**Kick-off: hexacopter utility drone, 1,550 mm class**

Our dealers sell to police, grid inspectors and small delivery services. These crews want a six-rotor aircraft that comes out of a van, works in rain and can be mended by the dealer. We plan 300 a year. It is a middle-priced professional tool: cost counts, but after reliability.

**Flight**
- Opposite rotor axes 1,550 mm apart, the class our dealers support.
- Working payload 5 kg, with 25 minutes of loaded hover and a fifth of the charge left.
- Ready to fly without payload: 10.7 kg.
- Each rotor peaks at 90 N of thrust at 3,700 rpm, and the structure must take it.
- 44.4 V nominal, to suit the dealers' chargers.

**Payload**
- Existing payload frames pin to eight 3.2 mm eyes: four pairs on centres of 144 mm across by 74 mm fore and aft, 15 mm between the eyes of a pair.
- Payloads hang up to 180 mm below the attachment and must clear the ground.

**In the field**
- IP54; rain, dust and summer sun.
- It packs down without tools. The bulkiest piece fits 750 x 750 x 550 mm, any long piece 1 m.
- Nothing the crew refits may leave a rotor turning the wrong way.
- A level touchdown at 1.2 m/s with payload does no damage.
- The pilot can tell the nose from a distance.

**Navigation and safety**
- Heading must hold beside steel masts, where a compass errs. The navigation set has two receivers, 56 mm across and 12 mm high, which need open sky and at least 180 mm between centres.
- One action, at the aircraft or by radio, cuts all rotors whatever the flight controller is doing.

**Our shop**
We work metal and plastics. We have no laminating and nobody trained in it. The assembly crew is small, so pieces must locate themselves.

**Design reasoning**

## What 90 N at the end of an arm asks for

Each rotor axis lies 775 mm from the centre and from its neighbours. A 29-inch propeller sweeps 736 mm and leaves 39 mm between discs; a 30-inch one would leave 13 mm. I take 29.

The pieces add up to an estimated 12.3 kg, above the 10.7 kg asked, so I size for 17.3 kg at take-off. That is 170 N, or 28 N a rotor. Six rotors at 90 N give 540 N, 3.2 times the weight.

Peak thrust bends the arm joint, at radius 317 mm, with 90 x 0.458 = 41 N·m, and the frame, at radius 130 mm, with 90 x 0.645 = 58 N·m.

## Four choices that set the layout

| Question | Taken | Alternative | Why it loses |
|---|---|---|---|
| What carries the arms? | Aluminium frame in a plastic skin | Load-bearing 1.4 mm ASA shell | A 62 mm ASA socket has a bending stiffness near 270 N·m²; a 40 x 1 aluminium tube has 1,600 |
| How does it pack? | Plug-in arms | Folding arms | Hinged at the joint, an arm reaches 509 mm. It can't hang from 333 mm above ground, and folded level it overruns the next hinge, 317 mm away |
| Where do the packs go? | On the frame, under a dome | Under the belly | 63 mm packs would cut the 207 mm payload depth to 144 |
| Where do the receivers go? | Two masts on the rear sockets | On the dome | Their leads would have to part at every pack change |

## A box 50 mm deep

Six 40 x 1 spars sit in milled blocks. A 1 mm floor plate, six folded webs and the 1.5 mm battery deck close these to a box. An arm's 58 N·m becomes 58 / 0.050 = 1.2 kN in floor and deck. The deck is therefore structure, and the aircraft must not fly without its screws.

A neck on each block makes the spar's bond 30 mm long. Where the spar leaves it, 90 x 0.620 = 56 N·m over a section modulus of 1,165 mm³ gives 48 MPa.

## An arm that fits only its own sockets

A 35 mm spigot enters its socket by 45 mm, and a knurled M45 x 1.5 collar draws its flange home by hand. A dowel in a slot sets the angle. It is at the bottom for anticlockwise rotors and at the top for clockwise ones, so a wrong arm could only go in upside down. The dowel enters its slot 11 mm before the spigot seats; the contacts meet at 7.5 mm, already aligned.

A second dowel shuts out even the arm that is upside down. It stands 60° or 120° to one side of the first, at a place of its own for each sense and colour, and stops a wrong arm 11 mm short, with the contacts still 3.5 mm apart. It reaches only 1 mm into the 35 mm bore, so the 32.5 mm contacts pass it. An arm of the other sense and the same colour, turned by 60° or 120°, has a slot for both dowels; the first, which reaches 2.5 mm in, then stops it just as far out, on the nylon rim of its contact plug, and its pins would miss their contacts. Spars and inserts have holes for all four places, so each socket is tried on the bench with all four spigots.

The arm is a 40 x 0.8 tube that rises 77 mm to its tip. At its root, 41 N·m over 947 mm³ gives 43 MPa. Its dowels lie crosswise, at the neutral axis. Two white arms mark the nose.

## Rotor drive

| | Needed | Available |
|---|---|---|
| Torque, loaded hover | 3 x 28.3/90 = 0.94 N·m | 2 N·m rated |
| Torque, peak | 3 N·m | 3 N·m |
| Motor current at 100 rpm/V | 3 / 0.0955 = 31 A | motor 32 A peak, controller 60 A |
| Voltage at 3,700 rpm | 37 V plus losses | 44.4 V |
| Bearing thrust | 90 N | 6801: about 0.9 kN static, a quarter of it, 0.2 kN, along the shaft |

There is no reducer: the propeller is screwed to the bell. Thrust passes through the shaft's head, circlip and lower bearing to the base, then into a cast mount in the arm. Air enters by slots in the pod's floor, passes controller and coils, and leaves by 24 ports in the bell. The pod is therefore open, and what is live in it is potted or sealed.

## Packs, power and stop

Two 22.2 V, 22 Ah packs stand in series. At hover the shafts take about 205 W each; six at 80 % efficiency draw 1.5 kW, or 35 A. Four fifths of 22 Ah then last 30 minutes.

A solid-state main switch lies between the packs. A button in the belly or a receiver channel opens it directly, by signals that bypass the flight controller. The receiver takes its 5 V straight from the supply board's two 5 V regulators, through a diode each, so either suffices. The main fuse is a slow 150 A one, so that it rides through short peaks of about 6 x 30 = 180 A from the packs.

Power and signal leads run inside spars and arms. Phase leads have a loop, so a motor lifts out before it is unplugged. Mast leads run down the stems.

## Landing

Each strut is 12 x 2 tube in 7075. Its foot stands 183 mm outside the leg beam's mouth, so it yields at 503 MPa x 136 mm³ / 183 mm = 370 N, against 42 N standing. At that load the beam sees 370 x 0.230 = 85 N·m, about 200 MPa in the flanges beside its windows, under the 276 of yield. The strut bends first. Its foot is glued into the skid, so a dealer changes that whole side, which two cross screws hold.

## Pieces and how they are made

| Pieces | Material | Process and what it asks |
|---|---|---|
| Hull halves, dome | ASA | Vacuum formed: open shapes, round corners |
| Pod cowls, mast stems and caps | ASA | Injection moulded: even walls, stepped seams |
| Floor plate, battery deck, backing plates, propeller plates, hangers | 6061-T6 | Laser cut: flat |
| Frame webs | 5052-H32 | Laser cut, folded |
| Spar blocks, leg beams | 6061-T6 | Milled from flat bar |
| Spars | 6061-T6 | Sawn tube |
| Arm tubes | 6061-T6 | Bent on a mandrel |
| Socket inserts, arm spigots | 7075-T6 | Turned |
| Collars, motor bases, bells, spacers | 6061-T6 | Turned |
| Motor shafts | Stainless 303 | Turned |
| Motor mounts, mast clamps, skid tees | A356 | Investment cast, drilled |
| Struts, skid tubes | 7075-T6 | Bent; sawn |
| Skid sleeves | Foam | Cut from hose |
| Payload plate, avionics deck | Phenolic laminate | Laser cut |
| Power and supply boards | FR4 | Etched, reflowed |

Motor sets, controllers, propellers, packs, bearings, contacts, latches, radios and dampers are bought.

## Building and mending it

The frame is bonded, pinned and screwed on the bench, then set in the lower hull. Leg beams, boards and the wired battery deck follow, then the upper hull, masts, skids and payload mount. Arms are built separately, plugged in and then given their propellers. Packs, dome and antennas come last.

Three toggle latches free the dome. The deck lifts out through the hatch with sockets, fuse and switch on it. Arms of one sense and colour interchange.

## Check against the brief

- **1,550 mm:** met, 2 x 775.
- **5 kg payload:** thrust suffices; the mount is to be load-tested. Eye pattern met: four pairs of 3.2 mm holes on 144 x 74 mm, 15 mm apart. Depth met standing, 207 mm below the hangers against 180; clearance in a hard landing, when the struts flex, is to be tested.
- **25 minutes:** 30 calculated; to be tested.
- **10.7 kg:** missed, by an estimated 1.6 kg. Metal under a separate skin costs this. Cutting the 3.9 kg of packs to 25 minutes saves only a sixth, 0.65 kg; will the buyer take 12.3 kg?
- **90 N a rotor:** at most 48 MPa in the tubes, or about 3 x 38 = 114 beside the spars' key holes, where 6061-T6 yields at 276; bonds, cast mounts and frame to be proof-loaded on the first airframe. Whether the motor reaches this thrust, above all with the packs low, is to be tested.
- **44.4 V:** met with the two packs in series. Each alone is 22.2 V, so they must be charged as a pair. The charging lead isn't in the model yet. The only one we supply for the packs' keyed plugs, it must join them in series and be dead unless both are plugged in, which keeps a 44.4 V charger off a single pack; that the fuller one's protection board cuts off in time is to be tested.
- **IP54:** hull and arms to be tested. Missed outside them: the pods are open, though their live parts are sealed, and the video transmitter and payload plugs under the belly have no rating. Transmitter and plugs must be ones rated IP54 in the open, and the finished motors must meet it in their pods; whether payloads have sockets for such plugs is to be checked.
- **Summer sun:** ASA resists its ultraviolet; how hot packs and boards get under the closed dome must be worked out.
- **Packing:** met. The body is 637 x 634 x 472 mm with antennas unscrewed; an arm with its propeller in line is 879 mm.
- **Wrong rotation:** met for what the crew refits. With one dowel a wrong arm could be locked in upside down; the second stops it 11 mm short, and the contacts meet only at 7.5. On one screw circle both hands of propeller would fit every hub; hub, plate and bell have a 22 mm circle for anticlockwise rotors and a 20 mm one for clockwise, so a wrong propeller's screws stand 1 mm off their threads. After a change of motor a dealer must check the rotation, as either bell fits every arm.
- **1.2 m/s touchdown:** struts estimated to yield at 1.4; to be tested.
- **Receivers:** spacing met, 208 mm against 180. Open sky met: their tops stand at 465 mm, the dome's at 464, and no disc reaches over them. Heading beside steel to be tested.
- **Stop:** met by radio; to be tested. The button lies inside the ring of rotors and is for use while they stand; the receiver's channel is the stop for use outside the ring. Fed through the flight controller, the receiver would fail with that supply, so it has its own lead from both 5 V regulators. A lost radio link does not open the switch.
- **Nose marking:** white arms; visibility to be tested. By the first dowel alone a white arm would also fit the red arms' sockets of its own sense; the second parts them.
- **Cost:** not costed; pieces, moulds and assembly are to be priced for 300 a year.
- **Dealer repair:** arms, skids, decks and boards come off. Spars and hull are glued together; will the buyer have the whole body changed for one bent spar?
- **Shop and crew:** nothing is laminated here; phenolic sheet and propellers are bought. Pins, shoulders and screw holes place most pieces. The skid tees slide on plain tubes, which must get a seat for each tee screw; a peg through the lead holes must line up the mast clamps, and templates the taped pieces.

Other weak spots: pack corners clear the dome by only 1.3 mm, the motor has no torque and almost no current to spare at peak thrust, and the deck's M5 screws clamp 2.3 mm of sheet and rely on threadlocker. All three stay open: the dome must rise to let the packs swell, and the masts with it to keep the receivers' open sky, a motor with more torque be found, and the screws' preload be calculated.

Not yet in the model that follows:

- Holding up its release: IP54 parts, charging lead, higher dome and masts, stronger motor, seats for the tee screws.
- Waiting for the buyer: weight, spar repair.

design.py (build123d, millimetres) builds the pieces and their assembly, and ends with product, the parts list, where each made piece names the folder of its shop programs. Its other words: bodies: what moves as one, the first standing still; joins: how the copies of a body hold; joints: a tree, each at 0 in the pose drawn; cables: drawn only; order: each copy with the way it comes from, and how far; show: about six seconds of the product at work; carries: the load of its use; yearly: how many are made in a year; spec: the ratings, loads, sizes and flows of such a product; drives: what moves each axis; tools: tool points with their payload; balances: it walks, flies, swims or balances. Part 1 of 3:

FILE: design.py
import functools
import math

from build123d import *


# ---- Layout. The nose (white arms) is at +y; rotors are numbered clockwise from it.
ROTOR_R = 775
ARM_Z = 333  # level of the sockets, and origin of the hull's pieces
ARM_ANGLES = (60, 0, 300, 240, 180, 120)
ARM_COLOURS = ("white", "red", "red", "red", "red", "white")
SENSES = (1, -1, 1, -1, 1, -1)  # 1: anticlockwise from above
BLADE_ANGLES = (18, 90, 168, 44, 142, 139)
DRAFT = 1
M3_CLEAR, M4_CLEAR, M5_CLEAR = 3.4, 4.5, 5.3
DOWEL_D, DOWEL_L = 4, 6
DOWEL_SEAT = DOWEL_D - 0.02  # a press fit on an m6 dowel; in the arm spigot the hard coat takes off as much
BOND = 0.15  # glue line
SEAM_H, SEAM_GAP = 1.5, 0.1  # stepped seam between moulded halves

SPAR_D, SPAR_WALL, SPAR_FROM = 40, 1, 120
BLOCK_R, BLOCK_T, BLOCK_WAIST, BLOCK_CROWN, BLOCK_FILLET = 130, 10, 23, 22.5, 4.5
BLOCK_NECK_D, BLOCK_NECK_L, BLOCK_NECK_FILLET = 42.5, 20, 1  # a neck along the spar spreads the arm's bending over the bond
FRAME_SCREW_Y, FRAME_THREAD, LUG_W, LUG_H = 22, 9.5, 10, 12  # a lug at each corner of the block, tapped M5
FLOOR_PLATE_T, FRAME_R, FRAME_H, TRAY_T = 1, 136, 50, 1.5
WEB_R, WEB_T, WEB_L, WEB_LIP, WEB_BEND_R, WEB_TAB_D = 131, 0.8, 85, 6, 1, 11
WEB_PORT_D, WEB_PITCH = 22, 27
FLOOR_PORTS = [(0, 0, 64), (66, 0, 30), (106, 0, 24), (0, 58, 36), (42, 54, 30), (76, 52, 24), (52, 86, 22)]  # (x, y, diameter), mirrored both ways
GLAND_PORT_AT, GLAND_PORT_D = (0, -101), 36
TRAY_PORTS, TRAY_NOTCH_W = [(0, 0, 50), (54, 0, 36), (0, 57, 42), (48, 46, 36), (54, 82, 20)], 25
COLUMNS = [(sx * x, sy * y) for x, y in ((40, 103), (82, 22)) for sx in (1, -1) for sy in (1, -1)]  # they keep floor plate and deck flat
CLINCH_D, CLINCH_L = 4.2, 6  # self-clinching standoffs M3

HULL_R, HULL_WALL, HULL_SEAM = 171, 1.4, 0.15
BELLY_Z, BILGE_R = -36, 30
FLOOR_Z = BELLY_Z + HULL_WALL
RIM_Z, RIM_R = 53, 152.4
SHOULDER_R = (RIM_Z**2 + (HULL_R - RIM_R) ** 2) / (2 * (HULL_R - RIM_R))
SOCKET_D, SOCKET_FROM, SOCKET_BLEND, SOCKET_END = 62, 120, 18, 302.5
CUFF_D = SPAR_D + 2 * (BOND + HULL_WALL)  # the socket's last 5 mm are bonded to the spar
SOCKET_TAPER = [(224, SOCKET_D / 2), (240, 30.2), (258, 28.1), (276, 25.4), (SOCKET_END - 5, CUFF_D / 2)]  # (radius, half width)
GLAND_AT, GLAND_D, GLAND_H = (0, -104), 16, 23
BUTTON_AT, BUTTON_HOLE = (106, 0), 12.2
BREATHERS, BREATHER_D, MEMBRANE_D = [(x, y) for x in (-66, 66) for y in (-58, 58)], 3, 12  # air for the barometer, behind membranes

# ---- Dome and latches
DOME_R, DOME_TOP, DOME_WALL = 187, 131, 1.4
DOME_CENTRE_Z, DOME_RIM_Z = DOME_TOP - DOME_R, RIM_Z + 0.2
GASKET_W, GASKET_T, GASKET_SQUEEZE, GASKET_Z = 6, 3, 1, 54  # on a land of the hull that runs parallel to the dome and centres it
LAND_R, LAND_TOP = DOME_R - DOME_WALL - GASKET_T + GASKET_SQUEEZE, 59.5
LATCH_ANGLES = (270, 45, 135)
LATCH_LEAN, CATCH_LEAN = 30, 40  # from upright
LATCH_RIVETS, CATCH_RIVETS = (-4, 4), (-4.5, 4.5)
LATCH_PAD, BEDDING, RIVET_HOLE, LATCH_T, CATCH_GRIP = 0.3, 0.12, 2.5, 0.8, 2.9  # latches and catches are bedded in sealant
LATCH_GRIP = LATCH_T + BEDDING + HULL_WALL
RIVET_WASHER = (6, 2.7, 0.5)  # behind the dome
LEVER_PIVOT, LEVER_W, LEVER_TAIL, LEVER_R = (6, 4), 10, -15, 3.2
BAIL_PIVOT, BAIL_W, BAIL_WIRE, HOOK_X, HOOK_Z = (2, 2.9), 16, 1.5, -5.5, 2.2

# ---- Arm joint, hidden under the collar
JOINT_R = 317  # face of the insert
SPIGOT_D, SPIGOT_PLAY, SPIGOT_L, SPIGOT_BORE, TAIL_BORE = 35, 0.07, 45, 32, 35  # H8/f7 once hard anodised
FLANGE_D, FLANGE_T, BOND_L, ARM_PIN = 43, 4, 38, 24  # two dowels across the bond clock the arm and hold it on
THREAD_D, THREAD_PITCH, THREAD_L, THREAD_CHAMFER = 45, 1.5, 14, 1  # both ends are chamfered to below the root
ORING_BORE, ORING_CORD, ORING_SEAT_D, ORING_SEAT_L = 34, 1.5, 37.4, 2  # stretched over the spigot, it stays there when the arm is off
CONTACT_D, CONTACT_L, CONTACT_SCREWS = 32.5, 12, [(0, -12.5), (0, 12.5)]
PLUG_PIN_D, PLUG_PIN_L, PLUG_PIN_AT = 2, 4, -39  # clocks the contact plug, opposite the key
INSERT_FLOOR_T, INSERT_PORT_D = 3, 20
INSERT_L = SPIGOT_L + CONTACT_L + INSERT_FLOOR_T
KEY_AT, KEY_R, KEY_SLOT_W = -36, 15, 4.08  # it enters its slot before the contacts meet
KEY_ROLLS = {1: 0, -1: 180}  # the key is at the bottom for anticlockwise rotors and at the top for clockwise ones, so no arm stands upright in a socket of the other sense
ARM_KINDS = "ABCBCD"  # one letter for each colour and sense
KEY_CODES, CODE_R = {"A": 60, "B": -120, "C": 120, "D": -60}, 16.5  # a second key, so far round from the first, shuts out arms of all other kinds; it ends short of the contacts
COLLAR_D, COLLAR_L, COLLAR_LIP, COLLAR_BORE = 49, 23, 6, 40.5
DRAG_D, DRAG_W, DRAG_Z = 42.4, 2.5, 7  # groove for an O-ring that drags on the arm and keeps the collar from shaking loose
ARM_ROOT = JOINT_R + FLANGE_T

ARM_D, ARM_WALL = 40, 0.8
ARM_CHAMFER = 0.4  # it leads the collar's O-ring on
ARM_STRAIGHT, ARM_BOW, ARM_SWEEP, ARM_TAIL = 57, 790, 22, 53
POD_X = ROTOR_R - ARM_ROOT
POD_D, POD_WALL, POD_BOTTOM, POD_WAIST, POD_TOP = 101, 1.2, 49, 81, 112
POD_FLANK, POD_CORNER, POD_BLEND, NECK_L, RUN_OUT = 175, 13, 7, 18, 5
MOUTH_D, BAFFLE_D, BAFFLE_Z = 93, 90.6, 103.5  # a shelf under the bell's ports parts its exhaust from the pod's air
VENTS, VENT_SIZE, DRIVER_HOLE = (-16, -6, 4, 14, 24), (4, 26), 8  # air inlets and drains
RIB_T, RIB_DRAFT, RIB_FILLET = 0.9, 0.5, 0.6  # a rib across the lower cowl bears the speed controller and is bonded under the mount's pads
MOUNT_PLUG_L, MOUNT_WALL, BULKHEAD_T, GROMMET_D, GROMMET_DROP = 26, 1.8, 2, 12, 9
RAIL_Y, RAIL_T, RAIL_ROOT_Y, RAIL_END_H, PAD_SIZE = 16.5, 2.5, 14, 5, (29, 8.5, 3.5)
ESC_SIZE, ESC_X, ESC_Z, ESC_EAR_X, ESC_EAR_Z = (58, 32, 18), 4, 56, 34, 59
PHASE_PLUG, PHASE_LOOP_R, ESC_PLUG_Z = (12, 13, 8), 44, 70

MOTOR_Z = 84
MOTOR_SCREWS = [(x, y) for x in (-10, 10) for y in (-23, 23)]  # M4, on both sides of the speed controller
BEARING_BORE, BEARING_D, BEARING_W, BEARINGS = 12, 21, 5, (4, 20)  # 6801, sealed, C3 clearance
BEARING_SEAT, JOURNAL_D = BEARING_D - 0.01, BEARING_BORE + 0.005  # K7, with retaining compound against creep when warm; k5
SPACER_D, SPACER_COLLAR_D, SPACER_COLLAR_W = 14.8, 18.4, 1.5  # between the inner rings: it takes the shaft's pressing past the balls
BASE_D, BASE_T, BASE_H, BASE_STEP_D, BASE_TUBE_D, BASE_BORE = 59, 5, 25, 29, 26, 19
BASE_PORT_D, BASE_PORT_R, BASE_PORTS = 11, 22, (-33, 0, 33, 147, 180, 213)
STATOR_D, STATOR_Z, STATOR_H, SLOTS = 80, 9, 10, 36
AIR_GAP, POLES, YOKE_D, YOKE_T, YOKE_Z, YOKE_H = 0.4, 42, 87, 1.5, 8, 12
BELL_D, BELL_SKIRT_Z, BELL_WEB_Z, BELL_EDGE_Z, BELL_CROWN_Z, BELL_BOSS_D, BELL_TOP = 89, 7, 26, 27.2, 28.2, 28, 39
BELL_PORTS, BELL_PORT_D, BELL_PORT_Z = 24, 5, 23  # they fling out the air that has passed the pod's floor, the controller's fins and the coils
SHAFT_FROM, SHAFT_TO, SHAFT_BORE, SHAFT_BORE_TO, SHAFT_HEAD_D, SHAFT_HEAD_T, SHAFT_PRESS = 0.7, 49, 7.5, 44, 15, 2, 0.03
CLIP_GROOVE_D, CLIP_GROOVE_W, CLIP_Z = 11.5, 1.1, 2.4
PILOT_D, PILOT_PLAY, PROP_PCD, PROP_THREAD = 10, 0.03, {1: 22, -1: 20}, 7.5  # propeller seat: 10 mm pilot, four M3 on a circle for each sense, so that no wrong propeller can be screwed on

# ---- Propeller, 29 x 9.5 inch, carbon, from the middle of its hub
HUB_D, HUB_T = 40, 10
PROP_Z = MOTOR_Z + BELL_TOP + HUB_T / 2
BLADE = [  # radius, leading edge (y, z), trailing edge (y, z), thickness
    (6, (17, 0), (-17, 0), 8),
    (21, (17.5, 0), (-17.5, 0), 8),
    (38, (20, 2.5), (-21, -3), 6.4),
    (60, (25, 6.5), (-29, -10), 4.6),
    (90, (29, 8.5), (-35, -15), 4),
    (130, (28.5, 7), (-35, -11.5), 3.7),
    (180, (26, 5.5), (-31.5, -6.5), 3.3),
    (230, (22.5, 4.5), (-27, -3.5), 2.9),
    (280, (18.5, 4), (-22, -1.5), 2.5),
    (325, (14, 3.5), (-17, 0), 2.1),
    (352, (10, 3.2), (-13.5, 0.7), 1.8),
    (363, (6, 2.8), (-11.5, 0.9), 1.6),
    (368, (-1, 2.1), (-9.5, 1.1), 1.4),
]
CAMBER, EDGE_T = 0.035, 0.8
WASHER_D, WASHER_T, SINK_D, SCREW_HEAD_D = 32, 3, 6.8, 6.72  # clamp plate, countersunk for ISO 10642 M3

# ---- Masts, from the socket's axis
MAST_ANGLES, MAST_R = (240, 300), 208
LINER_T, LINER_SQUEEZE = 1, 0.2  # rubber under the band
CLAMP_BORE = SOCKET_D + 2 * (LINER_T - LINER_SQUEEZE)
BAND_T, BAND_SAG, BAND_W, FOOT_D, FOOT_FLOOR, FOOT_TOP = 2.75, 0.75, 8, 30, 34, 41  # the band is thickest at its ears
EAR_T, EAR_H, EAR_Z, SLIT = 5, 9, -39, 3
STEM_D, STEM_WALL, DISH_Z, MAST_HOLE = 26, 1.8, 118, 8
CAP_D, CAP_FLAT_D, CAP_FLANK, CAP_SEAM_Z, CAP_TOP = 80, 54, 22, 125, 139
GNSS_D, GNSS_H = 56, 12

SKID_X, SKID_Z, SKID_L, SKID_D, SKID_WALL = 306, 9, 630, 8, 2
SLEEVE_D, SLEEVE_BORE, SLEEVE_L = 18, 7.6, 192
STRUT_Y, STRUT_D, STRUT_WALL, STRUT_HOLE = 80, 12, 2, 3.2
STRUT_BOW, STRUT_SLOPES, STRUT_HEAD, STRUT_FOOT = 320, (27, 78), 36, 41  # slopes at the hull and at the skid
TEE_D, TEE_BARREL_D, TEE_L, TEE_H, TEE_FLOOR, TUBE_PLAY = 16, 17, 32, 30, 9, 0.1
LEG_W, LEG_H, LEG_SCREWS, LEG_THREAD, LEG_GRIP, LEG_PIN = 15, 16, (76, 110), 9, 28, 12  # a beam under the belly with a socket at each end
BEAM_WINDOW, BEAM_PITCH, BEAM_WINDOWS = (32, 11), 36, 4
BACKING_T, STANDOFF_HOLE = 3, 8.5  # the payload's standoffs pass the skin and bear on the backing plates

# ---- Payload mount
PAYLOAD_D, PAYLOAD_T = 220, 3
PAYLOAD_SLOT, PAYLOAD_SLOTS_Y, PAYLOAD_PORT_D, PAYLOAD_PORT_X = (100, 36), (-76, 28, 76), 46, 74
DAMPERS, DAMPER_D, DAMPER_H, DROP = [(x, y) for x in (94, -94) for y in (34, -34)], 15, 15, 30
DAMPER_NECK, DAMPER_SLEEVE, CUSHION_H = 9, (6, 4.2), 6  # the plate lies on the cushions, and a screw goes through all
PAYLOAD_TOP = ARM_Z + FLOOR_Z - DROP - DAMPER_H
HANGERS = [(x, y) for x in (72, -72) for y in (37, -37)]
HANGER_W, HANGER_T, HANGER_DROP, HANGER_HEAD, HANGER_SLOT = 13, 6, 43, 9, 7
EYE_D, EYE_PITCH, EYE_HOLE = 8, 15, 3.2
VIDEO_SIZE, VIDEO_AT = (62, 42, 20), (0, -20)
VIDEO_PLUG, VIDEO_PLUG_AT = (11, 6, 20), (0, 28)  # parked in the plate's middle slot

# ---- Antennas. Their jacks
JACK_Z, JACK_D, JACK_HOLE = 6.5, 6.35, 6.5  # SMA, 1/4-36
TAIL_AERIAL = dict(angle=270, length=160, lean=26)
SIDE_AERIAL = dict(angle=150, length=262, droop=3)

# ---- Decks, boards and packs, under the dome
FLOOR_PLATE_Z = FLOOR_Z + BACKING_T
FRAME_Z = FLOOR_PLATE_Z + FLOOR_PLATE_T
BLOCK_Z = (FRAME_Z + WEB_T, FRAME_Z + FRAME_H - WEB_T)
BOARD_Z = FLOOR_PLATE_Z + CLINCH_L
DECK_T = 2
DECK_WINGS, DECK_SPINE, DECK_SLOT, DECK_SLOT_PITCH, POST_L = (150, 62), (46, 80), (46, 20), 30, 15
BOARD_T, BOARD_HOLE, TERMINAL_HOLE = 1.6, 3.2, 5.3
VOLTS, ARM_AMPS = 44.4, 30
POWER_FLATS, POLE_PITCH = 124, 7.2  # XT60 outlets
POWER_PLUG, OUTLET_PLUG_R, OUTLET_PLUG_Z = (8, 15.6, 9), POWER_FLATS / 2 + 0.4, BOARD_Z + BOARD_T + 4.5
PACK_PLUS_AT, PACK_MINUS_AT, TERMINAL_H = (8, -50), (-8, -50), 7  # M5 terminals for ring lugs, under a port of the battery deck
SENSE_AT, FEEDS = (0, 31), [(-10, 56), (0, 58), (10, 56)]
POWER_HOLES = [(x, y) for x in (-45, 45) for y in (-26, 26)]
SUPPLY_SIZE, SUPPLY_AT = (66, 56), (0, 98)
CONVERTERS, FIVE_VOLTS_Y, INLETS_X, INLETS_Y, TWELVE_VOLTS = (-16.5, 0, 16.5), -21, 4, 23, [(28, -13), (28, 0)]
GAP_PAD_SIZE, GAP_PAD_Y = (48, 24, 6), 4  # squeezed under the converters, it leads their heat into the floor plate
XH_H, VH_H, PH_H = 9.8, 16.5, 8  # mated JST plugs, a series for each voltage: XH for the packs', VH for 12 V, PH for 5 V
SUPPLY_HOLES = [(x, y) for x in (-28.5, 28.5) for y in (-23.5, 23.5)]
FC_SIZE, FC_DAMPER_H, FC_FEET = (46, 82, 16), 6, [(x, y) for x in (-17, 17) for y in (-34, 34)]
RADIO_SIZE, RECEIVER_SIZE, RADIO_X, UNIT_SCREWS = (50, 28, 14), (40, 26, 12), 63, (-14, 14)
PACK_SIZE, PACK_GAP, PACK_GRAMS = (76, 195, 63), 1, 1950
BUMPER_D, MAT_SIZE = 9, (140, 16, 1)  # a strip under each end of the packs
FUSE_SIZE, FUSE_AT, FUSE_SCREWS = (44, 16, 26), (0, -108), (-27, 27)  # its cover stands up through the deck, behind the packs
SWITCH_SIZE, SWITCH_AT, SWITCH_SCREWS = (60, 28, 12), (0, 86), [(x, 0) for x in (-24, 24)]
STRAPS, STRAP_W, STRAP_T = (-55, 55), 20, 1.2
OUTLET_X, OUTLET_SIZE, OUTLET_SCREWS, POLE_X = 100, (26, 13), (-18, 18), 7  # a battery socket beside each pack
OUTLET_H, PLUG_H, PLUG_IN, OUTLET_KEY = 13, 20, 11, 3


def polar(radius, angle, z=0, across=0):
    c, s = math.cos(math.radians(angle)), math.sin(math.radians(angle))
    return (radius * c - across * s, radius * s + across * c, z)


def circle_of(diameter, count=4, start=0):
    return [polar(diameter / 2, start + 360 * k / count)[:2] for k in range(count)]


def mirrored(points):
    """The points in all four quarters."""
    return sorted({(sx * x, sy * y, *rest) for x, y, *rest in points for sx in (1, -1) for sy in (1, -1)})


def arm_rise(x):
    """Height of the arm's centre line, x from its root."""
    return ARM_BOW - math.sqrt(ARM_BOW**2 - max(x - ARM_STRAIGHT, 0) ** 2)


def on_shoulder(lean, out=0):
    """The plane that touches the hull's shoulder at +x where it leans so far from upright; x runs up the slope."""
    x, z, _ = polar(SHOULDER_R + out, lean)
    return Plane((HULL_R - SHOULDER_R + x, 0, z), x_dir=(-z, 0, x), z_dir=(x, 0, z))


def on_dome(lean, out):
    x, z, _ = polar(DOME_R + out, lean)
    return Plane((x, 0, DOME_CENTRE_Z + z), x_dir=(-z, 0, x), z_dir=(x, 0, z))


LATCH_FACE, CATCH_FACE = on_shoulder(LATCH_LEAN, LATCH_PAD + BEDDING), on_dome(CATCH_LEAN, BEDDING)
JACK_FACE = on_shoulder(math.degrees(math.asin(JACK_Z / SHOULDER_R)))

# The arm's centre line in (x, z), from its root; and its tip, from the pod's axis, with z along the tube and x downward
TAIL_WAY = Vector(polar(1, ARM_SWEEP)[0], 0, polar(1, ARM_SWEEP)[1])
ARM_KNEE = Vector(ARM_STRAIGHT + ARM_BOW * TAIL_WAY.Z, 0, ARM_BOW * (1 - TAIL_WAY.X))
ARM_TIP = ARM_KNEE + TAIL_WAY * ARM_TAIL
TIP = Plane(ARM_TIP - Vector(POD_X, 0, 0), x_dir=(TAIL_WAY.Z, 0, -TAIL_WAY.X), z_dir=TAIL_WAY)

# The strut's centre line in (x, z), from the skid up to the hull
FOOT_WAY, HEAD_WAY = (Vector(polar(1, 180 - slope)[0], 0, polar(1, slope)[1]) for slope in STRUT_SLOPES[::-1])
BOW_LOW = FOOT_WAY * STRUT_FOOT
BOW_CENTRE = BOW_LOW + Vector(-FOOT_WAY.Z, 0, FOOT_WAY.X) * STRUT_BOW
BOW_HIGH = BOW_CENTRE + Vector(HEAD_WAY.Z, 0, -HEAD_WAY.X) * STRUT_BOW
STRUT_TOP = BOW_HIGH + HEAD_WAY * STRUT_HEAD
LEG_END = STRUT_TOP + Vector(SKID_X, 0, SKID_Z - ARM_Z - BELLY_Z)  # the same point, from the middle of the belly

LOW, HIGH = (Align.CENTER, Align.CENTER, Align.MIN), (Align.CENTER, Align.CENTER, Align.MAX)


# ======== Bodies that the shells are cut from
def turned(outline):
    """A solid about z from (diameter, z) corners."""
    with BuildPart() as part:
        with BuildSketch(Plane.XZ):
            Polygon(*[(d / 2, z) for d, z in outline], align=None)
        revolve(axis=Axis.Z)
    return part.part


def drill_hole(d, depth):
    """A blind hole down from z = 0, with the drill's point."""
    return turned([(0, 0), (d, 0), (d, -depth), (0, -depth - 0.3 * d)])


def barrel(radius, waist, flank, bottom, corner, top, depth):
    """A flat-bottomed barrel about z, so far under its skin: widest at the waist, its flank an arc that runs into a round corner."""
    centre, dip = Vector(radius - flank, waist), -math.degrees(math.asin((waist - bottom - corner) / (flank - corner)))
    flat = (centre + Vector(polar(flank - corner, dip))).X
    knee = centre + Vector(polar(flank - depth, dip))
    rim = Vector(centre.X + math.sqrt((flank - depth) ** 2 - (top - waist) ** 2), top)
    with BuildPart() as part:
        with BuildSketch(Plane.XZ):
            with BuildLine():
                RadiusArc((flat, bottom + depth), knee, depth - corner)
                RadiusArc(knee, rim, depth - flank)
                Polyline(rim, (0, top), (0, bottom + depth), (flat, bottom + depth))
            make_face()
        revolve(axis=Axis.Z)
    return part.part


def junctions(part, within):
    """The saddle curves where tubes run into a barrel."""
    return [edge for edge in part.edges().filter_by(GeomType.BSPLINE) if (edge @ 0.5).length < within]


def dome_band(outer, inner, low, high):
    """What lies between two levels and two spheres about the dome's centre."""
    corner = lambda radius, z: (math.sqrt(max(radius**2 - (z - DOME_CENTRE_Z) ** 2, 0)), z)
    with BuildPart() as band:
        with BuildSketch(Plane.XZ):
            with BuildLine():
                RadiusArc(corner(outer, high), corner(outer, low), outer)
                Polyline(corner(outer, low), corner(inner, low))
                if inner:
                    RadiusArc(corner(inner, high), corner(inner, low), inner)
                else:
                    Line((0, low), (0, high))
                Line(corner(inner, high), corner(outer, high))
            make_face()
        revolve(axis=Axis.Z)
    return band.part


@functools.cache
def socket_body(depth, end):
    taper = [(x, -(half - depth)) for x, half in SOCKET_TAPER]
    with BuildPart() as socket:
        with BuildSketch(Plane.XZ):
            with BuildLine():
                Spline(*taper, tangents=((1, 0), (1, 0.17)))
                Polyline(taper[0], (SOCKET_FROM, taper[0][1]), (SOCKET_FROM, 0), (end, 0), (end, taper[-1][1]), taper[-1])
            make_face()
        revolve(axis=Axis.X)
    return socket.part


@functools.cache
def hull_body(depth=0, ends=0):
    """The hull with its six sockets, the dome's land and a flat for each latch, so far under its skin; sockets and land are longer by ends."""
    bowl = Rot(0, 0, 90) * barrel(HULL_R, 0, SHOULDER_R, BELLY_Z, BILGE_R, RIM_Z - depth, depth)
    socket, land = socket_body(depth, SOCKET_END + ends), dome_band(LAND_R - depth, 0, RIM_Z - depth, LAND_TOP + ends)
    with BuildPart() as pad:
        with BuildSketch(LATCH_FACE.offset(-BEDDING - depth)):
            Rectangle(17, BAIL_W - 2)
        extrude(amount=-1.5, taper=-65)
    with BuildPart() as hull:
        add(bowl)
        with PolarLocations(0, len(ARM_ANGLES)):
            add(socket)
        fillet(junctions(hull.part, MAST_R), SOCKET_BLEND + depth)
        add(land)
        with Locations(*[Rot(0, 0, angle) for angle in LATCH_ANGLES]):
            add(pad.part)
    return hull.part


@functools.cache
def pod_body(depth=0):
    """The pod with its neck, so far under its skin."""
    pod = Rot(0, 0, 90) * barrel(POD_D / 2, POD_WAIST, POD_FLANK, POD_BOTTOM, POD_CORNER, POD_TOP + bool(depth), depth)
    with BuildPart() as body:
        with BuildSketch(TIP.offset(-NECK_L - bool(depth))):
            Circle(ARM_D / 2 + BOND + POD_WALL - depth)
        extrude(amount=NECK_L + ARM_D * 0.6)
        add(pod)
        fillet(junctions(body.part, POD_X), POD_BLEND + depth)
    return body.part


def camber_point(row, along):
    """(y, z) on a blade section's mean line: 0 at the leading edge, 1 at the trailing edge."""
    radius, (y0, z0), (y1, z1), _ = row
    arch = CAMBER * min(max(radius - BLADE[1][0], 0) / 70, 1) * (y0 - y1)
    return y0 + (y1 - y0) * along, z0 + (z1 - z0) * along + 4 * arch * along * (1 - along)


def blade_section(row):
    def skin(along, side):
        y, z = camber_point(row, along)
        half = (row[3] - EDGE_T / 3) * 1.3 * math.sqrt(along) * (1 - along) + EDGE_T / 2 * along
        return (row[0], y, z + side * half)

    stations = (0.03, 0.12, 0.3, 0.52, 0.76, 1)
    points = [skin(s, 1) for s in stations[::-1]] + [skin(0, 0)] + [skin(s, -1) for s in stations]
    knots = [-math.sqrt(s) for s in stations[::-1]] + [0] + [math.sqrt(s) for s in stations]
    return Wire([Edge.make_spline(points, parameters=knots), Edge.make_line(points[-1], points[0])])


def blade_rows(count=24):
    """The blade's table, faired; the sections lie closer toward the tip."""
    radii = [row[0] for row in BLADE]
    lines = ([(r, *front) for r, front, _, _ in BLADE], [(r, *rear) for r, _, rear, _ in BLADE], [(r, t, 0) for r, _, _, t in BLADE])
    curves = [Edge.make_spline(points, parameters=radii).geom_adaptor() for points in lines]
    stations = [radii[0] + (radii[-1] - radii[0]) * math.sin(math.pi / 2 * k / count) for k in range(count + 1)]
    return [(r, *[(curve.Value(r).Y(), curve.Value(r).Z()) for curve in curves[:2]], curves[2].Value(r).Y()) for r in stations]


@functools.cache
def blade_body():
    return Solid.make_loft([blade_section(row) for row in blade_rows()])


@functools.cache
def under_hull_seam(lift=0):
    with BuildPart() as region:
        with Locations((0, 0, lift)):
            Box(2 * ROTOR_R, 2 * ROTOR_R, 200, align=HIGH)
    return region.part


@functools.cache
def under_pod_seam(lift=0):
    """All that lies under the pod's seam, which follows the neck and runs level round the waist. A lift begins behind the neck's run-out."""
    far, start, ramp, knee = (TIP.origin + TAIL_WAY * along for along in (-POD_D, RUN_OUT - NECK_L, RUN_OUT - NECK_L + 3, (POD_WAIST - TIP.origin.Z) / TAIL_WAY.Z))
    with BuildPart() as region:
        with BuildSketch(Plane.XZ):
            Polygon((far.X, far.Z), (far.X, -POD_D), (POD_D, -POD_D), (POD_D, POD_WAIST + lift), (knee.X, POD_WAIST + lift), (ramp.X, ramp.Z + lift), (start.X, start.Z), align=None)
        extrude(amount=POD_D, both=True)
    return region.part


def lower_half(shell, body, wall, under):
    """The shell under its seam; the inner half of the wall stands up as a tongue."""
    rebate = under(2 * SEAM_H) - under(0) - body((wall + SEAM_GAP) / 2)
    return (shell & under(SEAM_H)) - rebate


def upper_half(shell, body, wall, under):
    return shell - under(0) - (body((wall - SEAM_GAP) / 2) & under(SEAM_H + SEAM_GAP))


@functools.cache
def hull_shell():
    with BuildPart() as shell:
        add(hull_body())
        add(hull_body(HULL_WALL, 1), mode=Mode.SUBTRACT)
    return shell.part


@functools.cache
def pod_shell():
    neck = ARM_D + 2 * (BOND + POD_WALL)
    with BuildPart() as shell:
        add(pod_body())
        add(pod_body(POD_WALL), mode=Mode.SUBTRACT)
        with Locations(TIP.offset(-NECK_L)):  # the neck runs out toward the tube
            add(turned([(neck - POD_WALL, 0), (neck + POD_WALL, 0), (neck + POD_WALL, RUN_OUT), (neck + 0.1, RUN_OUT)]), mode=Mode.SUBTRACT)
    return shell.part


# ======== Hull
def leg_holes():
    return mirrored([(x, STRUT_Y) for x in LEG_SCREWS])


def belly_drillings():
    """(x, y, diameter) of the holes in the lower hull."""
    groups = ((M4_CLEAR, leg_holes()), (STANDOFF_HOLE, DAMPERS), (BREATHER_D, BREATHERS), (GLAND_D + 0.5, [GLAND_AT]), (BUTTON_HOLE, [BUTTON_AT]))
    return [(x, y, d) for d, points in groups for x, y in points]


def make_lower_hull():
    shell, under = hull_shell(), under_hull_seam(-HULL_SEAM / 2)
    with BuildPart() as hull:
        add(shell)
        add(under, mode=Mode.INTERSECT)
        for x, y, d in belly_drillings():
            with Locations((x, y, FLOOR_Z)):
                Hole(d / 2, HULL_WALL + 1)
    return hull.part


def hull_drillings():
    """(place, diameter) of the holes in the upper hull."""
    rivets = [(Rot(0, 0, angle) * LATCH_FACE.location * Pos(x, 0), RIVET_HOLE) for angle in LATCH_ANGLES for x in LATCH_RIVETS]
    jacks = [(Rot(0, 0, aerial["angle"]) * JACK_FACE.location, JACK_HOLE) for aerial in (TAIL_AERIAL, SIDE_AERIAL)]
    return rivets + jacks + [(Pos(polar(MAST_R, angle, SOCKET_D / 2)), MAST_HOLE) for angle in MAST_ANGLES]


def make_upper_hull():
    shell, under = hull_shell(), under_hull_seam(HULL_SEAM / 2)
    with BuildPart() as hull:
        add(shell)
        add(under, mode=Mode.SUBTRACT)
        for place, d in hull_drillings():
            with Locations(place):
                Cylinder(d / 2, 8, mode=Mode.SUBTRACT)
    return hull.part


def dome_drillings():
    return [Rot(0, 0, angle) * CATCH_FACE.location * Pos(0, y) for angle in LATCH_ANGLES for y in CATCH_RIVETS]


def make_dome():
    rims = [(math.sqrt(r**2 - (DOME_RIM_Z - DOME_CENTRE_Z) ** 2), DOME_RIM_Z) for r in (DOME_R, DOME_R - DOME_WALL)]
    with BuildPart() as dome:
        with BuildSketch(Plane.XZ):
            with BuildLine():
                RadiusArc((0, DOME_TOP), rims[0], DOME_R)
                Line(*rims)
                RadiusArc((0, DOME_TOP - DOME_WALL), rims[1], DOME_R - DOME_WALL)
                Line((0, DOME_TOP), (0, DOME_TOP - DOME_WALL))
            make_face()
        revolve(axis=Axis.Z)
        with Locations(*dome_drillings()):
            Cylinder(RIVET_HOLE / 2, 8, mode=Mode.SUBTRACT)
    return dome.part


def make_backing_plate():
    holes = [(x, STRUT_Y) for x in LEG_SCREWS] + DAMPERS[:1]
    with BuildPart() as plate:
        with BuildSketch() as outline:
            Polygon(*holes[::-1], align=None)
            offset(amount=8)
            Circle(HULL_R - BILGE_R, mode=Mode.INTERSECT)
            with Locations(*holes):
                Circle(M4_CLEAR / 2, mode=Mode.SUBTRACT)
        extrude(outline.sketch, amount=BACKING_T, dir=(0, 0, 1))
    return plate.part


# ======== Frame
def frame_screws():
    return [polar(BLOCK_R, angle, across=side * FRAME_SCREW_Y)[:2] for angle in ARM_ANGLES for side in (1, -1)]


def board_posts():
    return POWER_HOLES + [(SUPPLY_AT[0] + x, SUPPLY_AT[1] + y) for x, y in SUPPLY_HOLES]


def frame_plate(ports):
    """The outline that floor plate and battery deck share: a flat over each block and each web."""
    with BuildSketch() as plate:
        RegularPolygon(WEB_R, 6, major_radius=False)
        RegularPolygon(FRAME_R, 6, major_radius=False, rotation=30, mode=Mode.INTERSECT)
        fillet(plate.vertices(), 6)
        for x, y, d in mirrored(ports):
            with Locations((x, y)):
                Circle(d / 2, mode=Mode.SUBTRACT)
        with Locations(*frame_screws()):
            Circle(M5_CLEAR / 2, mode=Mode.SUBTRACT)
        with Locations(*COLUMNS):
            Circle(M3_CLEAR / 2, mode=Mode.SUBTRACT)
    return plate.sketch


def make_floor_plate():
    outline = frame_plate(FLOOR_PORTS)
    with BuildPart() as plate:
        extrude(outline, amount=FLOOR_PLATE_T)
        with Locations(*DAMPERS, *mirrored([(LEG_SCREWS[0], STRUT_Y)])):
            Hole(M4_CLEAR / 2)
        with Locations(*board_posts()):
            Hole(CLINCH_D / 2)
        with Locations(GLAND_PORT_AT):
            Hole(GLAND_PORT_D / 2)
    return plate.part


def web_lip():
    """A lip of the web from the end of its bend inward, with a tab over the lug of each block."""
    edge, (x, y, _) = WEB_R - WEB_T - WEB_BEND_R, polar(BLOCK_R, 30, across=-FRAME_SCREW_Y)
    half = [(edge, WEB_L / 2), (x, y), (x - WEB_TAB_D / 2, y), (x - WEB_TAB_D / 2, y - WEB_TAB_D / 2), (WEB_R - WEB_LIP, y - 1.5 * WEB_TAB_D)]
    with BuildSketch() as lip:
        Polygon(*half, *[(u, -v) for u, v in half[::-1]], align=None)
        with Locations((x, y), (x, -y)):
            Circle(WEB_TAB_D / 2)
            Circle(M5_CLEAR / 2, mode=Mode.SUBTRACT)
    return lip.sketch


def make_frame_web():
    lip, bend, corner = web_lip(), WEB_BEND_R + WEB_T, (Align.MAX, Align.MIN)
    with BuildPart() as web:
        with BuildSketch(Plane.XZ):
            with Locations((WEB_R, 0)):
                RectangleRounded(WEB_LIP, FRAME_H, bend, align=corner)
            with Locations((WEB_R - WEB_T, WEB_T)):
                RectangleRounded(WEB_LIP, FRAME_H - 2 * WEB_T, WEB_BEND_R, align=corner, mode=Mode.SUBTRACT)
            with Locations((WEB_R - bend, 0)):
                Rectangle(WEB_LIP, FRAME_H, align=corner, mode=Mode.SUBTRACT)
        extrude(amount=WEB_L / 2, both=True)
        with BuildSketch(Plane.XY, Plane.XY.offset(FRAME_H - WEB_T)):
            add(lip)
        extrude(amount=WEB_T)
        with Locations(Location((WEB_R, 0, FRAME_H / 2), (0, 90, 0))), GridLocations(1, WEB_PITCH, 1, 3):
            Hole(WEB_PORT_D / 2, 2 * WEB_T)
    return web.part


def make_spar_block(drilled=True):
    (low, high), core, reach = BLOCK_Z, drill_hole(4.2, FRAME_THREAD + 1.4), FRAME_SCREW_Y + LUG_W / 2
    step = reach - BLOCK_WAIST
    side = [(reach, high), (reach, high - LUG_H), (BLOCK_WAIST, high - LUG_H - step), (BLOCK_WAIST, low + LUG_H + step), (reach, low + LUG_H), (reach, low), (reach - LUG_W, low), (reach - LUG_W, -BLOCK_WAIST)]
    with BuildPart() as block:
        with BuildSketch(Plane.YZ) as outline:
            Polygon(*side, *[(-y, z) for y, z in side[::-1]], align=None)
            Circle(BLOCK_CROWN)
            fillet([v for v in outline.vertices() if abs(v.X) < reach - 1 and v.Y > low + 1], BLOCK_FILLET)
        extrude(amount=BLOCK_T / 2, both=True)
        with BuildSketch(Plane.YZ.offset(BLOCK_T / 2)):
            Circle(BLOCK_NECK_D / 2)
        extrude(amount=BLOCK_NECK_L)
        fillet(block.edges(Select.LAST).filter_by(GeomType.CIRCLE).sort_by(Axis.X)[0], BLOCK_NECK_FILLET)
        Cylinder(SPAR_D / 2 + BOND, 2 * (BLOCK_T + BLOCK_NECK_L), rotation=(0, 90, 0), mode=Mode.SUBTRACT)
        if drilled:
            with Locations(*[Location((0, y, z), (turn, 0, 0)) for y in (FRAME_SCREW_Y, -FRAME_SCREW_Y) for z, turn in ((high, 0), (low, 180))]):
                Hole(2.5, FRAME_THREAD)  # M5
                add(core, mode=Mode.SUBTRACT)
            Cylinder(DOWEL_SEAT / 2, 4 * BLOCK_CROWN, mode=Mode.SUBTRACT)
    return block.part


def key_holes(radius):
    """Places for the first key, and for the second one of every kind."""
    return [Rot(0, 0, angle) * Location((radius, 0, KEY_AT), (0, 90, 0)) for angle in (0, *KEY_CODES.values())]


def make_spar():
    """Along z, from the face of its insert."""
    with BuildPart() as spar:
        with BuildSketch(Plane.XY.offset(-THREAD_L)):
            Circle(SPAR_D / 2)
            Circle(SPAR_D / 2 - SPAR_WALL, mode=Mode.SUBTRACT)
        extrude(amount=SPAR_FROM + THREAD_L - JOINT_R)
        with Locations((0, 0, BLOCK_R - JOINT_R)):
            Cylinder(DOWEL_SEAT / 2, 2 * SPAR_D, rotation=(0, 90, 0), mode=Mode.SUBTRACT)
        with Locations(*key_holes(SPAR_D / 2)):
            Hole(DOWEL_SEAT / 2, DOWEL_L)
    return spar.part


# ======== Arm joint. The turned pieces have their axis along z, which points away from the hull.
INSERT_TAIL_D = SPAR_D - 2 * (SPAR_WALL + BOND)
INSERT_TAIL = [(INSERT_TAIL_D - 1, -INSERT_L), (INSERT_TAIL_D, 1 - INSERT_L), (INSERT_TAIL_D, -THREAD_L)]
INSERT_THREAD = [(THREAD_D - 2 * THREAD_CHAMFER, -THREAD_L), (THREAD_D, THREAD_CHAMFER - THREAD_L), (THREAD_D, -THREAD_CHAMFER), (THREAD_D - 2 * THREAD_CHAMFER, 0)]
INSERT_BORE = [(ORING_SEAT_D + 0.6, 0), (ORING_SEAT_D, -0.3), (ORING_SEAT_D, -ORING_SEAT_L), (SPIGOT_D, -ORING_SEAT_L), (SPIGOT_D, INSERT_FLOOR_T - INSERT_L), (INSERT_PORT_D, INSERT_FLOOR_T - INSERT_L)]


def make_socket_insert():
    with BuildPart() as insert:
        add(turned(INSERT_TAIL + INSERT_THREAD + INSERT_BORE + [(INSERT_PORT_D, -INSERT_L)]))  # M45 x 1.5
        with Locations(*key_holes(INSERT_TAIL_D / 2)):
            Hole(DOWEL_SEAT / 2, DOWEL_L)
        with Locations(*[(x, y, INSERT_FLOOR_T - INSERT_L) for x, y in CONTACT_SCREWS]):
            Hole(1.5, INSERT_FLOOR_T)  # M3
    return insert.part


BOND_D, CONTACT_SEAT_D = ARM_D - 2 * (ARM_WALL + BOND), CONTACT_D + 0.1
SPIGOT_NOSE = [(SPIGOT_D - SPIGOT_PLAY - 0.8, -SPIGOT_L), (SPIGOT_D - SPIGOT_PLAY, 1.5 - SPIGOT_L), (SPIGOT_D - SPIGOT_PLAY, 0), (FLANGE_D, 0), (FLANGE_D, FLANGE_T)]
SPIGOT_TAIL = [(BOND_D, FLANGE_T), (BOND_D, FLANGE_T + BOND_L - 1), (BOND_D - 1, FLANGE_T + BOND_L)]
TAIL_INSIDE = [(TAIL_BORE, FLANGE_T + BOND_L), (TAIL_BORE, FLANGE_T + 3), (SPIGOT_BORE, FLANGE_T)]
SPIGOT_INSIDE = [(SPIGOT_BORE, CONTACT_L - SPIGOT_L), (CONTACT_SEAT_D, CONTACT_L - SPIGOT_L), (CONTACT_SEAT_D, -SPIGOT_L)]
KEY_SLOT_END = KEY_AT + 0.5


def make_arm_spigot_a(kind="A"):
    with BuildPart() as spigot:
        add(turned(SPIGOT_NOSE + SPIGOT_TAIL + TAIL_INSIDE + SPIGOT_INSIDE))
        for angle in (0, KEY_CODES[kind]):  # the slots for the keys
            with BuildSketch(Plane((0, 0, 0), x_dir=polar(1, angle + 90), z_dir=polar(1, angle))):
                SlotCenterPoint((0, -SPIGOT_L), (0, KEY_SLOT_END), KEY_SLOT_W)
            extrude(amount=SPIGOT_D, mode=Mode.SUBTRACT)
        with Locations(Location((-SPIGOT_D / 2, 0, PLUG_PIN_AT), (0, -90, 0))):
            Hole(PLUG_PIN_D / 2, PLUG_PIN_L)
        with Locations((0, 0, FLANGE_T + ARM_PIN)):
            Cylinder(DOWEL_D / 2, 2 * BOND_D, rotation=(90, 0, 0), mode=Mode.SUBTRACT)
    return spigot.part


def make_arm_spigot_b():
    return make_arm_spigot_a("B")


def make_arm_spigot_c():
    return make_arm_spigot_a("C")


def make_arm_spigot_d():
    return make_arm_spigot_a("D")


COLLAR_FROM, COLLAR_TO, COLLAR_RELIEF = FLANGE_T + COLLAR_LIP - COLLAR_L, FLANGE_T + COLLAR_LIP, (THREAD_D + 0.4, FLANGE_T - 5)
COLLAR_OUTSIDE = [(COLLAR_D - 1.6, COLLAR_FROM), (COLLAR_D, COLLAR_FROM + 0.8), (COLLAR_D, COLLAR_TO - 1.5), (COLLAR_D - 3, COLLAR_TO)]


def make_lock_collar():
    inside = [(COLLAR_BORE, COLLAR_TO), (COLLAR_BORE, FLANGE_T), (COLLAR_RELIEF[0], FLANGE_T), COLLAR_RELIEF, (THREAD_D, COLLAR_RELIEF[1]), (THREAD_D, COLLAR_FROM)]
    with BuildPart() as collar:
        add(turned(COLLAR_OUTSIDE + inside))  # knurled; M45 x 1.5
        with Locations((0, 0, DRAG_Z)):
            Cylinder(DRAG_D / 2, DRAG_W, mode=Mode.SUBTRACT)
    return collar.part


# ======== Arm
MOUNT_PIN = MOUNT_PLUG_L / 2


def make_arm_tube():
    with BuildPart() as tube:
        with BuildLine() as path:
            Line((0, 0, 0), (ARM_STRAIGHT, 0, 0))
            TangentArc((ARM_STRAIGHT, 0, 0), ARM_KNEE, tangent=(1, 0, 0))
            Line(ARM_KNEE, ARM_TIP)
        with BuildSketch(Plane.YZ):
            Circle(ARM_D / 2)
            Circle(ARM_D / 2 - ARM_WALL, mode=Mode.SUBTRACT)
        sweep(path=path.line)
        chamfer([end.outer_wire().edge() for end in tube.faces().filter_by(GeomType.PLANE)], ARM_CHAMFER)
        with Locations((ARM_PIN, 0, 0), ARM_TIP - TAIL_WAY * MOUNT_PIN):
            Cylinder(DOWEL_D / 2, 2 * ARM_D, rotation=(90, 0, 0), mode=Mode.SUBTRACT)
    return tube.part


RAIL_TOP, RAIL_END = MOTOR_Z - 0.5, PAD_SIZE[0] / 2
RAIL_KEEL = [(TIP.from_local_coords((ARM_D / 2, 0, 0)).X, TIP.from_local_coords((ARM_D / 2, 0, 0)).Z), (RAIL_END, RAIL_TOP - RAIL_END_H)]
RAIL_CONE = [(0, BULKHEAD_T), (ARM_D, BULKHEAD_T), (ARM_D + POD_D, 1.5 * POD_D), (0, 1.5 * POD_D)]  # the rails spring from within the bulkhead's rim


def make_motor_mount(stock=0):
    """A plug that shuts the tube, and two rails that carry the motor over the speed controller. The casting has stock on its pads, and no holes."""
    root, bore, flank = TIP.origin.X - ARM_D / 2, BOND_D - 2 * MOUNT_WALL, RAIL_Y + RAIL_T
    with BuildPart() as rails:
        with BuildSketch(Plane.XZ):
            Polygon((root, RAIL_KEEL[0][1]), *RAIL_KEEL, (RAIL_END, RAIL_TOP), (root, RAIL_TOP), align=None)
        extrude(amount=flank, both=True)
        with BuildSketch():  # the gap between them narrows toward the bulkhead
            gap = [(root, RAIL_ROOT_Y), (TIP.origin.X + 8, RAIL_ROOT_Y), (ESC_X - ESC_SIZE[0] / 2 - 1, RAIL_Y), (RAIL_END, RAIL_Y)]
            Polygon(*[(x, -y) for x, y in gap], *gap[::-1], align=None)
        extrude(amount=MOTOR_Z, mode=Mode.SUBTRACT)
        with Locations(TIP):
            add(turned(RAIL_CONE), mode=Mode.INTERSECT)
    with BuildPart() as mount:
        with Locations(TIP):
            add(turned([(0, BULKHEAD_T), (ARM_D, BULKHEAD_T), (ARM_D, 0), (BOND_D, 0), (BOND_D, 1 - MOUNT_PLUG_L), (BOND_D - 1, -MOUNT_PLUG_L), (bore, -MOUNT_PLUG_L), (bore, 0), (0, 0)]))
        add(rails.part)
        with Locations(*[(0, side * (flank + PAD_SIZE[1] / 2), MOTOR_Z - PAD_SIZE[2]) for side in (1, -1)]):
            Box(*PAD_SIZE[:2], PAD_SIZE[2] + stock, align=LOW)
        if not stock:
            with Locations(*[(x, y, MOTOR_Z) for x, y in MOTOR_SCREWS]):
                Hole(M4_CLEAR / 2, PAD_SIZE[2])
            with Locations(TIP.location * Pos(GROMMET_DROP, 0, BULKHEAD_T)):
                Hole(GROMMET_D / 2, BULKHEAD_T)
            with Locations(TIP.origin - TAIL_WAY * MOUNT_PIN):
                Cylinder(DOWEL_SEAT / 2, 2 * ARM_D, rotation=(90, 0, 0), mode=Mode.SUBTRACT)
    return mount.part

def cowl_rib():
    """Low under the speed controller, it rises on both sides to the pads; the phase leads lie outside its slopes."""
    flank, top, inside = RAIL_Y + RAIL_T, MOTOR_Z - PAD_SIZE[2] - BOND, pod_body(POD_WALL / 2)
    side = [(POD_D / 2, POD_BOTTOM), (flank + PAD_SIZE[1], top), (flank + 0.5, top), (flank, ESC_Z)]
    root = RIB_T / 2 + (top - POD_BOTTOM) * math.tan(math.radians(RIB_DRAFT))
    with BuildPart() as rib:
        with BuildSketch(Plane.YZ):
            Polygon(*side, *[(-y, z) for y, z in side[::-1]], align=None)
        extrude(amount=POD_WALL, both=True)
        with BuildSketch(Plane.XZ):
            Polygon((-root, POD_BOTTOM), (root, POD_BOTTOM), (RIB_T / 2, top), (-RIB_T / 2, top), align=None)
        extrude(amount=POD_D, both=True, mode=Mode.INTERSECT)
        add(inside, mode=Mode.INTERSECT)
    return rib.part


def make_pod_lower_cowl():
    half, rib, floor = lower_half(pod_shell(), pod_body, POD_WALL, under_pod_seam), cowl_rib(), POD_BOTTOM + POD_WALL
    with BuildPart() as cowl:
        add(half)
        add(rib)
        fillet(cowl.edges(Select.NEW).filter_by(lambda edge: edge.length > 2 * RIB_T), RIB_FILLET)
        with Locations(*[(ESC_X + side * ESC_EAR_X, 0) for side in (1, -1)]):
            with Locations((0, 0, floor - 0.3)):
                Cone(3.15, 3, ESC_EAR_Z - floor + 0.3, align=LOW)
            with Locations((0, 0, ESC_EAR_Z)):
                Hole(1.15, ESC_EAR_Z - floor - 0.3)
        with BuildSketch(Plane.XY.offset(POD_BOTTOM - 1)):
            with Locations(*[(x, 0) for x in VENTS]):
                SlotOverall(VENT_SIZE[1], VENT_SIZE[0], rotation=90)
            with Locations(*MOTOR_SCREWS):
                Circle(DRIVER_HOLE / 2)
        extrude(amount=POD_WALL + 2, mode=Mode.SUBTRACT)
    return cowl.part


def make_pod_upper_cowl():
    half, inside = upper_half(pod_shell(), pod_body, POD_WALL, under_pod_seam), pod_body(POD_WALL / 2)
    with BuildPart() as mouth:
        add(turned([(MOUTH_D + 0.3, POD_TOP), (POD_D, POD_TOP), (POD_D, BAFFLE_Z - POD_WALL), (BAFFLE_D, BAFFLE_Z - POD_WALL), (BAFFLE_D, BAFFLE_Z), (MOUTH_D, BAFFLE_Z)]))
        add(inside, mode=Mode.INTERSECT)
    with BuildPart() as cowl:
        add(half)
        add(turned([(0, BAFFLE_Z), (MOUTH_D, BAFFLE_Z), (MOUTH_D + 0.3, POD_TOP), (0, POD_TOP)]), mode=Mode.SUBTRACT)
        add(mouth.part)
    return cowl.part


# ======== Motor
BASE_OUTSIDE = [(BASE_D, 0), (BASE_D, BASE_T), (BASE_STEP_D, BASE_T), (BASE_STEP_D, STATOR_Z), (BASE_TUBE_D, STATOR_Z), (BASE_TUBE_D, BASE_H - 0.5), (BASE_TUBE_D - 1, BASE_H)]
BASE_UPPER_SEAT = [(BEARING_D + 0.8, BASE_H), (BEARING_SEAT, BASE_H - 0.4), (BEARING_SEAT, BEARINGS[1]), (BASE_BORE, BEARINGS[1])]
BASE_LOWER_SEAT = [(BASE_BORE, BEARINGS[0] + BEARING_W), (BEARING_SEAT, BEARINGS[0] + BEARING_W), (BEARING_SEAT, 0.5), (BEARING_D + 1, 0)]


def make_motor_base():
    with BuildPart() as base:
        add(turned(BASE_OUTSIDE + BASE_UPPER_SEAT + BASE_LOWER_SEAT))
        with Locations(*[(x, y, BASE_T) for x, y in MOTOR_SCREWS]):
            Hole(2, BASE_T)  # M4
        with Locations(*[polar(BASE_PORT_R, angle, BASE_T) for angle in BASE_PORTS]):
            Hole(BASE_PORT_D / 2, BASE_T)
    return base.part


SPACER_L, SPACER_BORE = BEARINGS[1] - BEARINGS[0] - BEARING_W, BEARING_BORE + 0.2
SPACER_OUTSIDE = [(SPACER_D, SPACER_L), (SPACER_D, (SPACER_L + SPACER_COLLAR_W) / 2), (SPACER_COLLAR_D, (SPACER_L + SPACER_COLLAR_W) / 2), (SPACER_COLLAR_D, (SPACER_L - SPACER_COLLAR_W) / 2),
                  (SPACER_D, (SPACER_L - SPACER_COLLAR_W) / 2), (SPACER_D, 0)]


def make_bearing_spacer():
    """Its collar keeps it in the middle of the base until the shaft is in."""
    return turned(SPACER_OUTSIDE + [(SPACER_BORE, 0), (SPACER_BORE, SPACER_L)])


BELL_OUTSIDE = [(BELL_D, BELL_SKIRT_Z), (BELL_D, BELL_EDGE_Z - 0.5), (BELL_D - 1, BELL_EDGE_Z), (BELL_BOSS_D + 3, BELL_CROWN_Z), (BELL_BOSS_D, BELL_CROWN_Z + 1.5), (BELL_BOSS_D, BELL_TOP)]
BELL_HUB = [(SHAFT_HEAD_D + 0.4, BELL_TOP), (SHAFT_HEAD_D + 0.4, BELL_TOP - SHAFT_HEAD_T - 0.1), (BEARING_BORE - SHAFT_PRESS + 0.8, BELL_TOP - SHAFT_HEAD_T - 0.1),
            (BEARING_BORE - SHAFT_PRESS, BELL_TOP - SHAFT_HEAD_T - 0.5), (BEARING_BORE - SHAFT_PRESS, BELL_WEB_Z)]
BELL_INSIDE = [(YOKE_D - 3, BELL_WEB_Z), (YOKE_D - 3, YOKE_Z + YOKE_H), (YOKE_D, YOKE_Z + YOKE_H), (YOKE_D, BELL_SKIRT_Z + 0.4), (YOKE_D + 0.8, BELL_SKIRT_Z)]


def make_motor_bell_anticlockwise(pcd=PROP_PCD[1]):
    core = drill_hole(2.5, PROP_THREAD + 1.5)
    with BuildPart() as bell:
        add(turned(BELL_OUTSIDE + BELL_HUB + BELL_INSIDE))
        with Locations(*[(x, y, BELL_TOP) for x, y in circle_of(pcd, start=45)]):
            Hole(1.5, PROP_THREAD)  # M3
            add(core, mode=Mode.SUBTRACT)
        with PolarLocations(BELL_D / 2, BELL_PORTS), Locations(Location((0, 0, BELL_PORT_Z), (0, 90, 0))):
            Hole(BELL_PORT_D / 2, BELL_PORT_D)
    return bell.part


def make_motor_bell_clockwise():
    return make_motor_bell_anticlockwise(PROP_PCD[-1])


SHAFT_NECK = BELL_TOP - SHAFT_HEAD_T - 0.1
SHAFT_JOURNAL = [(BEARING_BORE - 0.8, SHAFT_FROM), (JOURNAL_D, SHAFT_FROM + 0.4), (JOURNAL_D, SHAFT_NECK), (SHAFT_HEAD_D, SHAFT_NECK), (SHAFT_HEAD_D, SHAFT_NECK + SHAFT_HEAD_T)]
SHAFT_PILOT = [(PILOT_D - PILOT_PLAY, SHAFT_NECK + SHAFT_HEAD_T), (PILOT_D - PILOT_PLAY, SHAFT_TO - 0.5), (PILOT_D - PILOT_PLAY - 1, SHAFT_TO)]


def make_motor_shaft():
    with BuildPart() as shaft:
        add(turned(SHAFT_JOURNAL + SHAFT_PILOT + [(0, SHAFT_TO), (0, SHAFT_BORE_TO + 0.3 * SHAFT_BORE), (SHAFT_BORE, SHAFT_BORE_TO), (SHAFT_BORE, SHAFT_FROM)]))  # shut at the top
        with BuildSketch(Plane.XY.offset(CLIP_Z)):  # groove for a DIN 471 circlip
            Circle(BEARING_BORE)
            Circle(CLIP_GROOVE_D / 2, mode=Mode.SUBTRACT)
        extrude(amount=CLIP_GROOVE_W, mode=Mode.SUBTRACT)
    return shaft.part


# ======== Propeller
@functools.cache
def make_propeller_anticlockwise(pcd=PROP_PCD[1]):
    blade = blade_body()
    with BuildPart() as propeller:
        with BuildSketch(Plane.XZ):
            with BuildLine():
                flank = ThreePointArc((HUB_D / 2 - 2, -HUB_T / 2), (HUB_D / 2, 0), (HUB_D / 2 - 2, HUB_T / 2))
                Polyline(flank @ 1, (0, HUB_T / 2), (0, -HUB_T / 2), flank @ 0)
            make_face()
        revolve(axis=Axis.Z)
        with PolarLocations(0, 2):
            add(blade)
        with Locations((0, 0, HUB_T / 2 - WASHER_T)):
            Cylinder(WASHER_D / 2 + 0.2, WASHER_T + 1, align=LOW, mode=Mode.SUBTRACT)
        with Locations(*circle_of(pcd, start=45)):
            Hole(M3_CLEAR / 2)
        Hole(PILOT_D / 2)
    return propeller.part


def make_propeller_clockwise():
    other = make_propeller_anticlockwise(PROP_PCD[-1])
    with BuildPart() as propeller:
        add(other)
        mirror(about=Plane.XZ, mode=Mode.REPLACE)
    return propeller.part


def make_propeller_plate_anticlockwise(pcd=PROP_PCD[1]):
    with BuildPart() as plate:
        Cylinder(WASHER_D / 2, WASHER_T, align=LOW)
        Hole(PILOT_D / 2 + 0.05)
        with Locations(*[(x, y, WASHER_T) for x, y in circle_of(pcd, start=45)]):
            CounterSinkHole(M3_CLEAR / 2, SINK_D / 2, counter_sink_angle=90)
    return plate.part


def make_propeller_plate_clockwise():
    return make_propeller_plate_anticlockwise(PROP_PCD[-1])


# ======== Masts
def make_mast_clamp(drilled=True):
    bore = CLAMP_BORE / 2
    with BuildPart() as clamp:
        with BuildSketch(Plane.YZ):
            with Locations((0, -BAND_SAG)):
                Circle(bore + BAND_T)
            with Locations((0, EAR_Z + 1)):
                RectangleRounded(2 * EAR_T + SLIT, EAR_H + 2, 1)
        extrude(amount=BAND_W / 2, both=True)
        with Locations((0, 0, FOOT_TOP)):
            Cylinder(FOOT_D / 2, FOOT_D / 2, align=HIGH)
            Hole(STEM_D / 2 + BOND, FOOT_TOP - FOOT_FLOOR)
            if drilled:
                Hole(MAST_HOLE / 2, FOOT_D / 2)
        Cylinder(bore, 2 * FOOT_D, rotation=(0, 90, 0), mode=Mode.SUBTRACT)
        with Locations((0, 0, EAR_Z)):
            Box(2 * BAND_W, SLIT, 2 * EAR_H, mode=Mode.SUBTRACT)
            if drilled:
                Cylinder(1.5, 2 * EAR_T, rotation=(90, 0, 0), align=LOW, mode=Mode.SUBTRACT)  # M3
                Cylinder(M3_CLEAR / 2, 2 * EAR_T, rotation=(-90, 0, 0), align=LOW, mode=Mode.SUBTRACT)
    return clamp.part


def mast_body(depth=0, ends=0):
    """Stem, dish and cap as one, so far under their skin; the stem's foot is longer by ends."""
    neck, dish = STEM_D / 2 + (DISH_Z - FOOT_FLOOR) * math.tan(math.radians(DRAFT)) - depth, DISH_Z + depth
    with BuildPart() as mast:
        with BuildSketch(Plane.XZ):
            with BuildLine():
                Polyline((CAP_FLAT_D / 2, CAP_TOP - depth), (0, CAP_TOP - depth), (0, FOOT_FLOOR - ends), (STEM_D / 2 - depth, FOOT_FLOOR - ends), (neck, DISH_Z - 2))
                RadiusArc((neck, DISH_Z - 2), (neck + 2 + depth, dish), 2 + depth)
                Line((neck + 2 + depth, dish), (CAP_D / 2 - CAP_SEAM_Z + DISH_Z, dish))
                RadiusArc((CAP_D / 2 - CAP_SEAM_Z + DISH_Z, dish), (CAP_D / 2 - depth, CAP_SEAM_Z), DISH_Z + depth - CAP_SEAM_Z)
                RadiusArc((CAP_D / 2 - depth, CAP_SEAM_Z), (CAP_FLAT_D / 2, CAP_TOP - depth), depth - CAP_FLANK)
            make_face()
        revolve(axis=Axis.Z)
    return mast.part
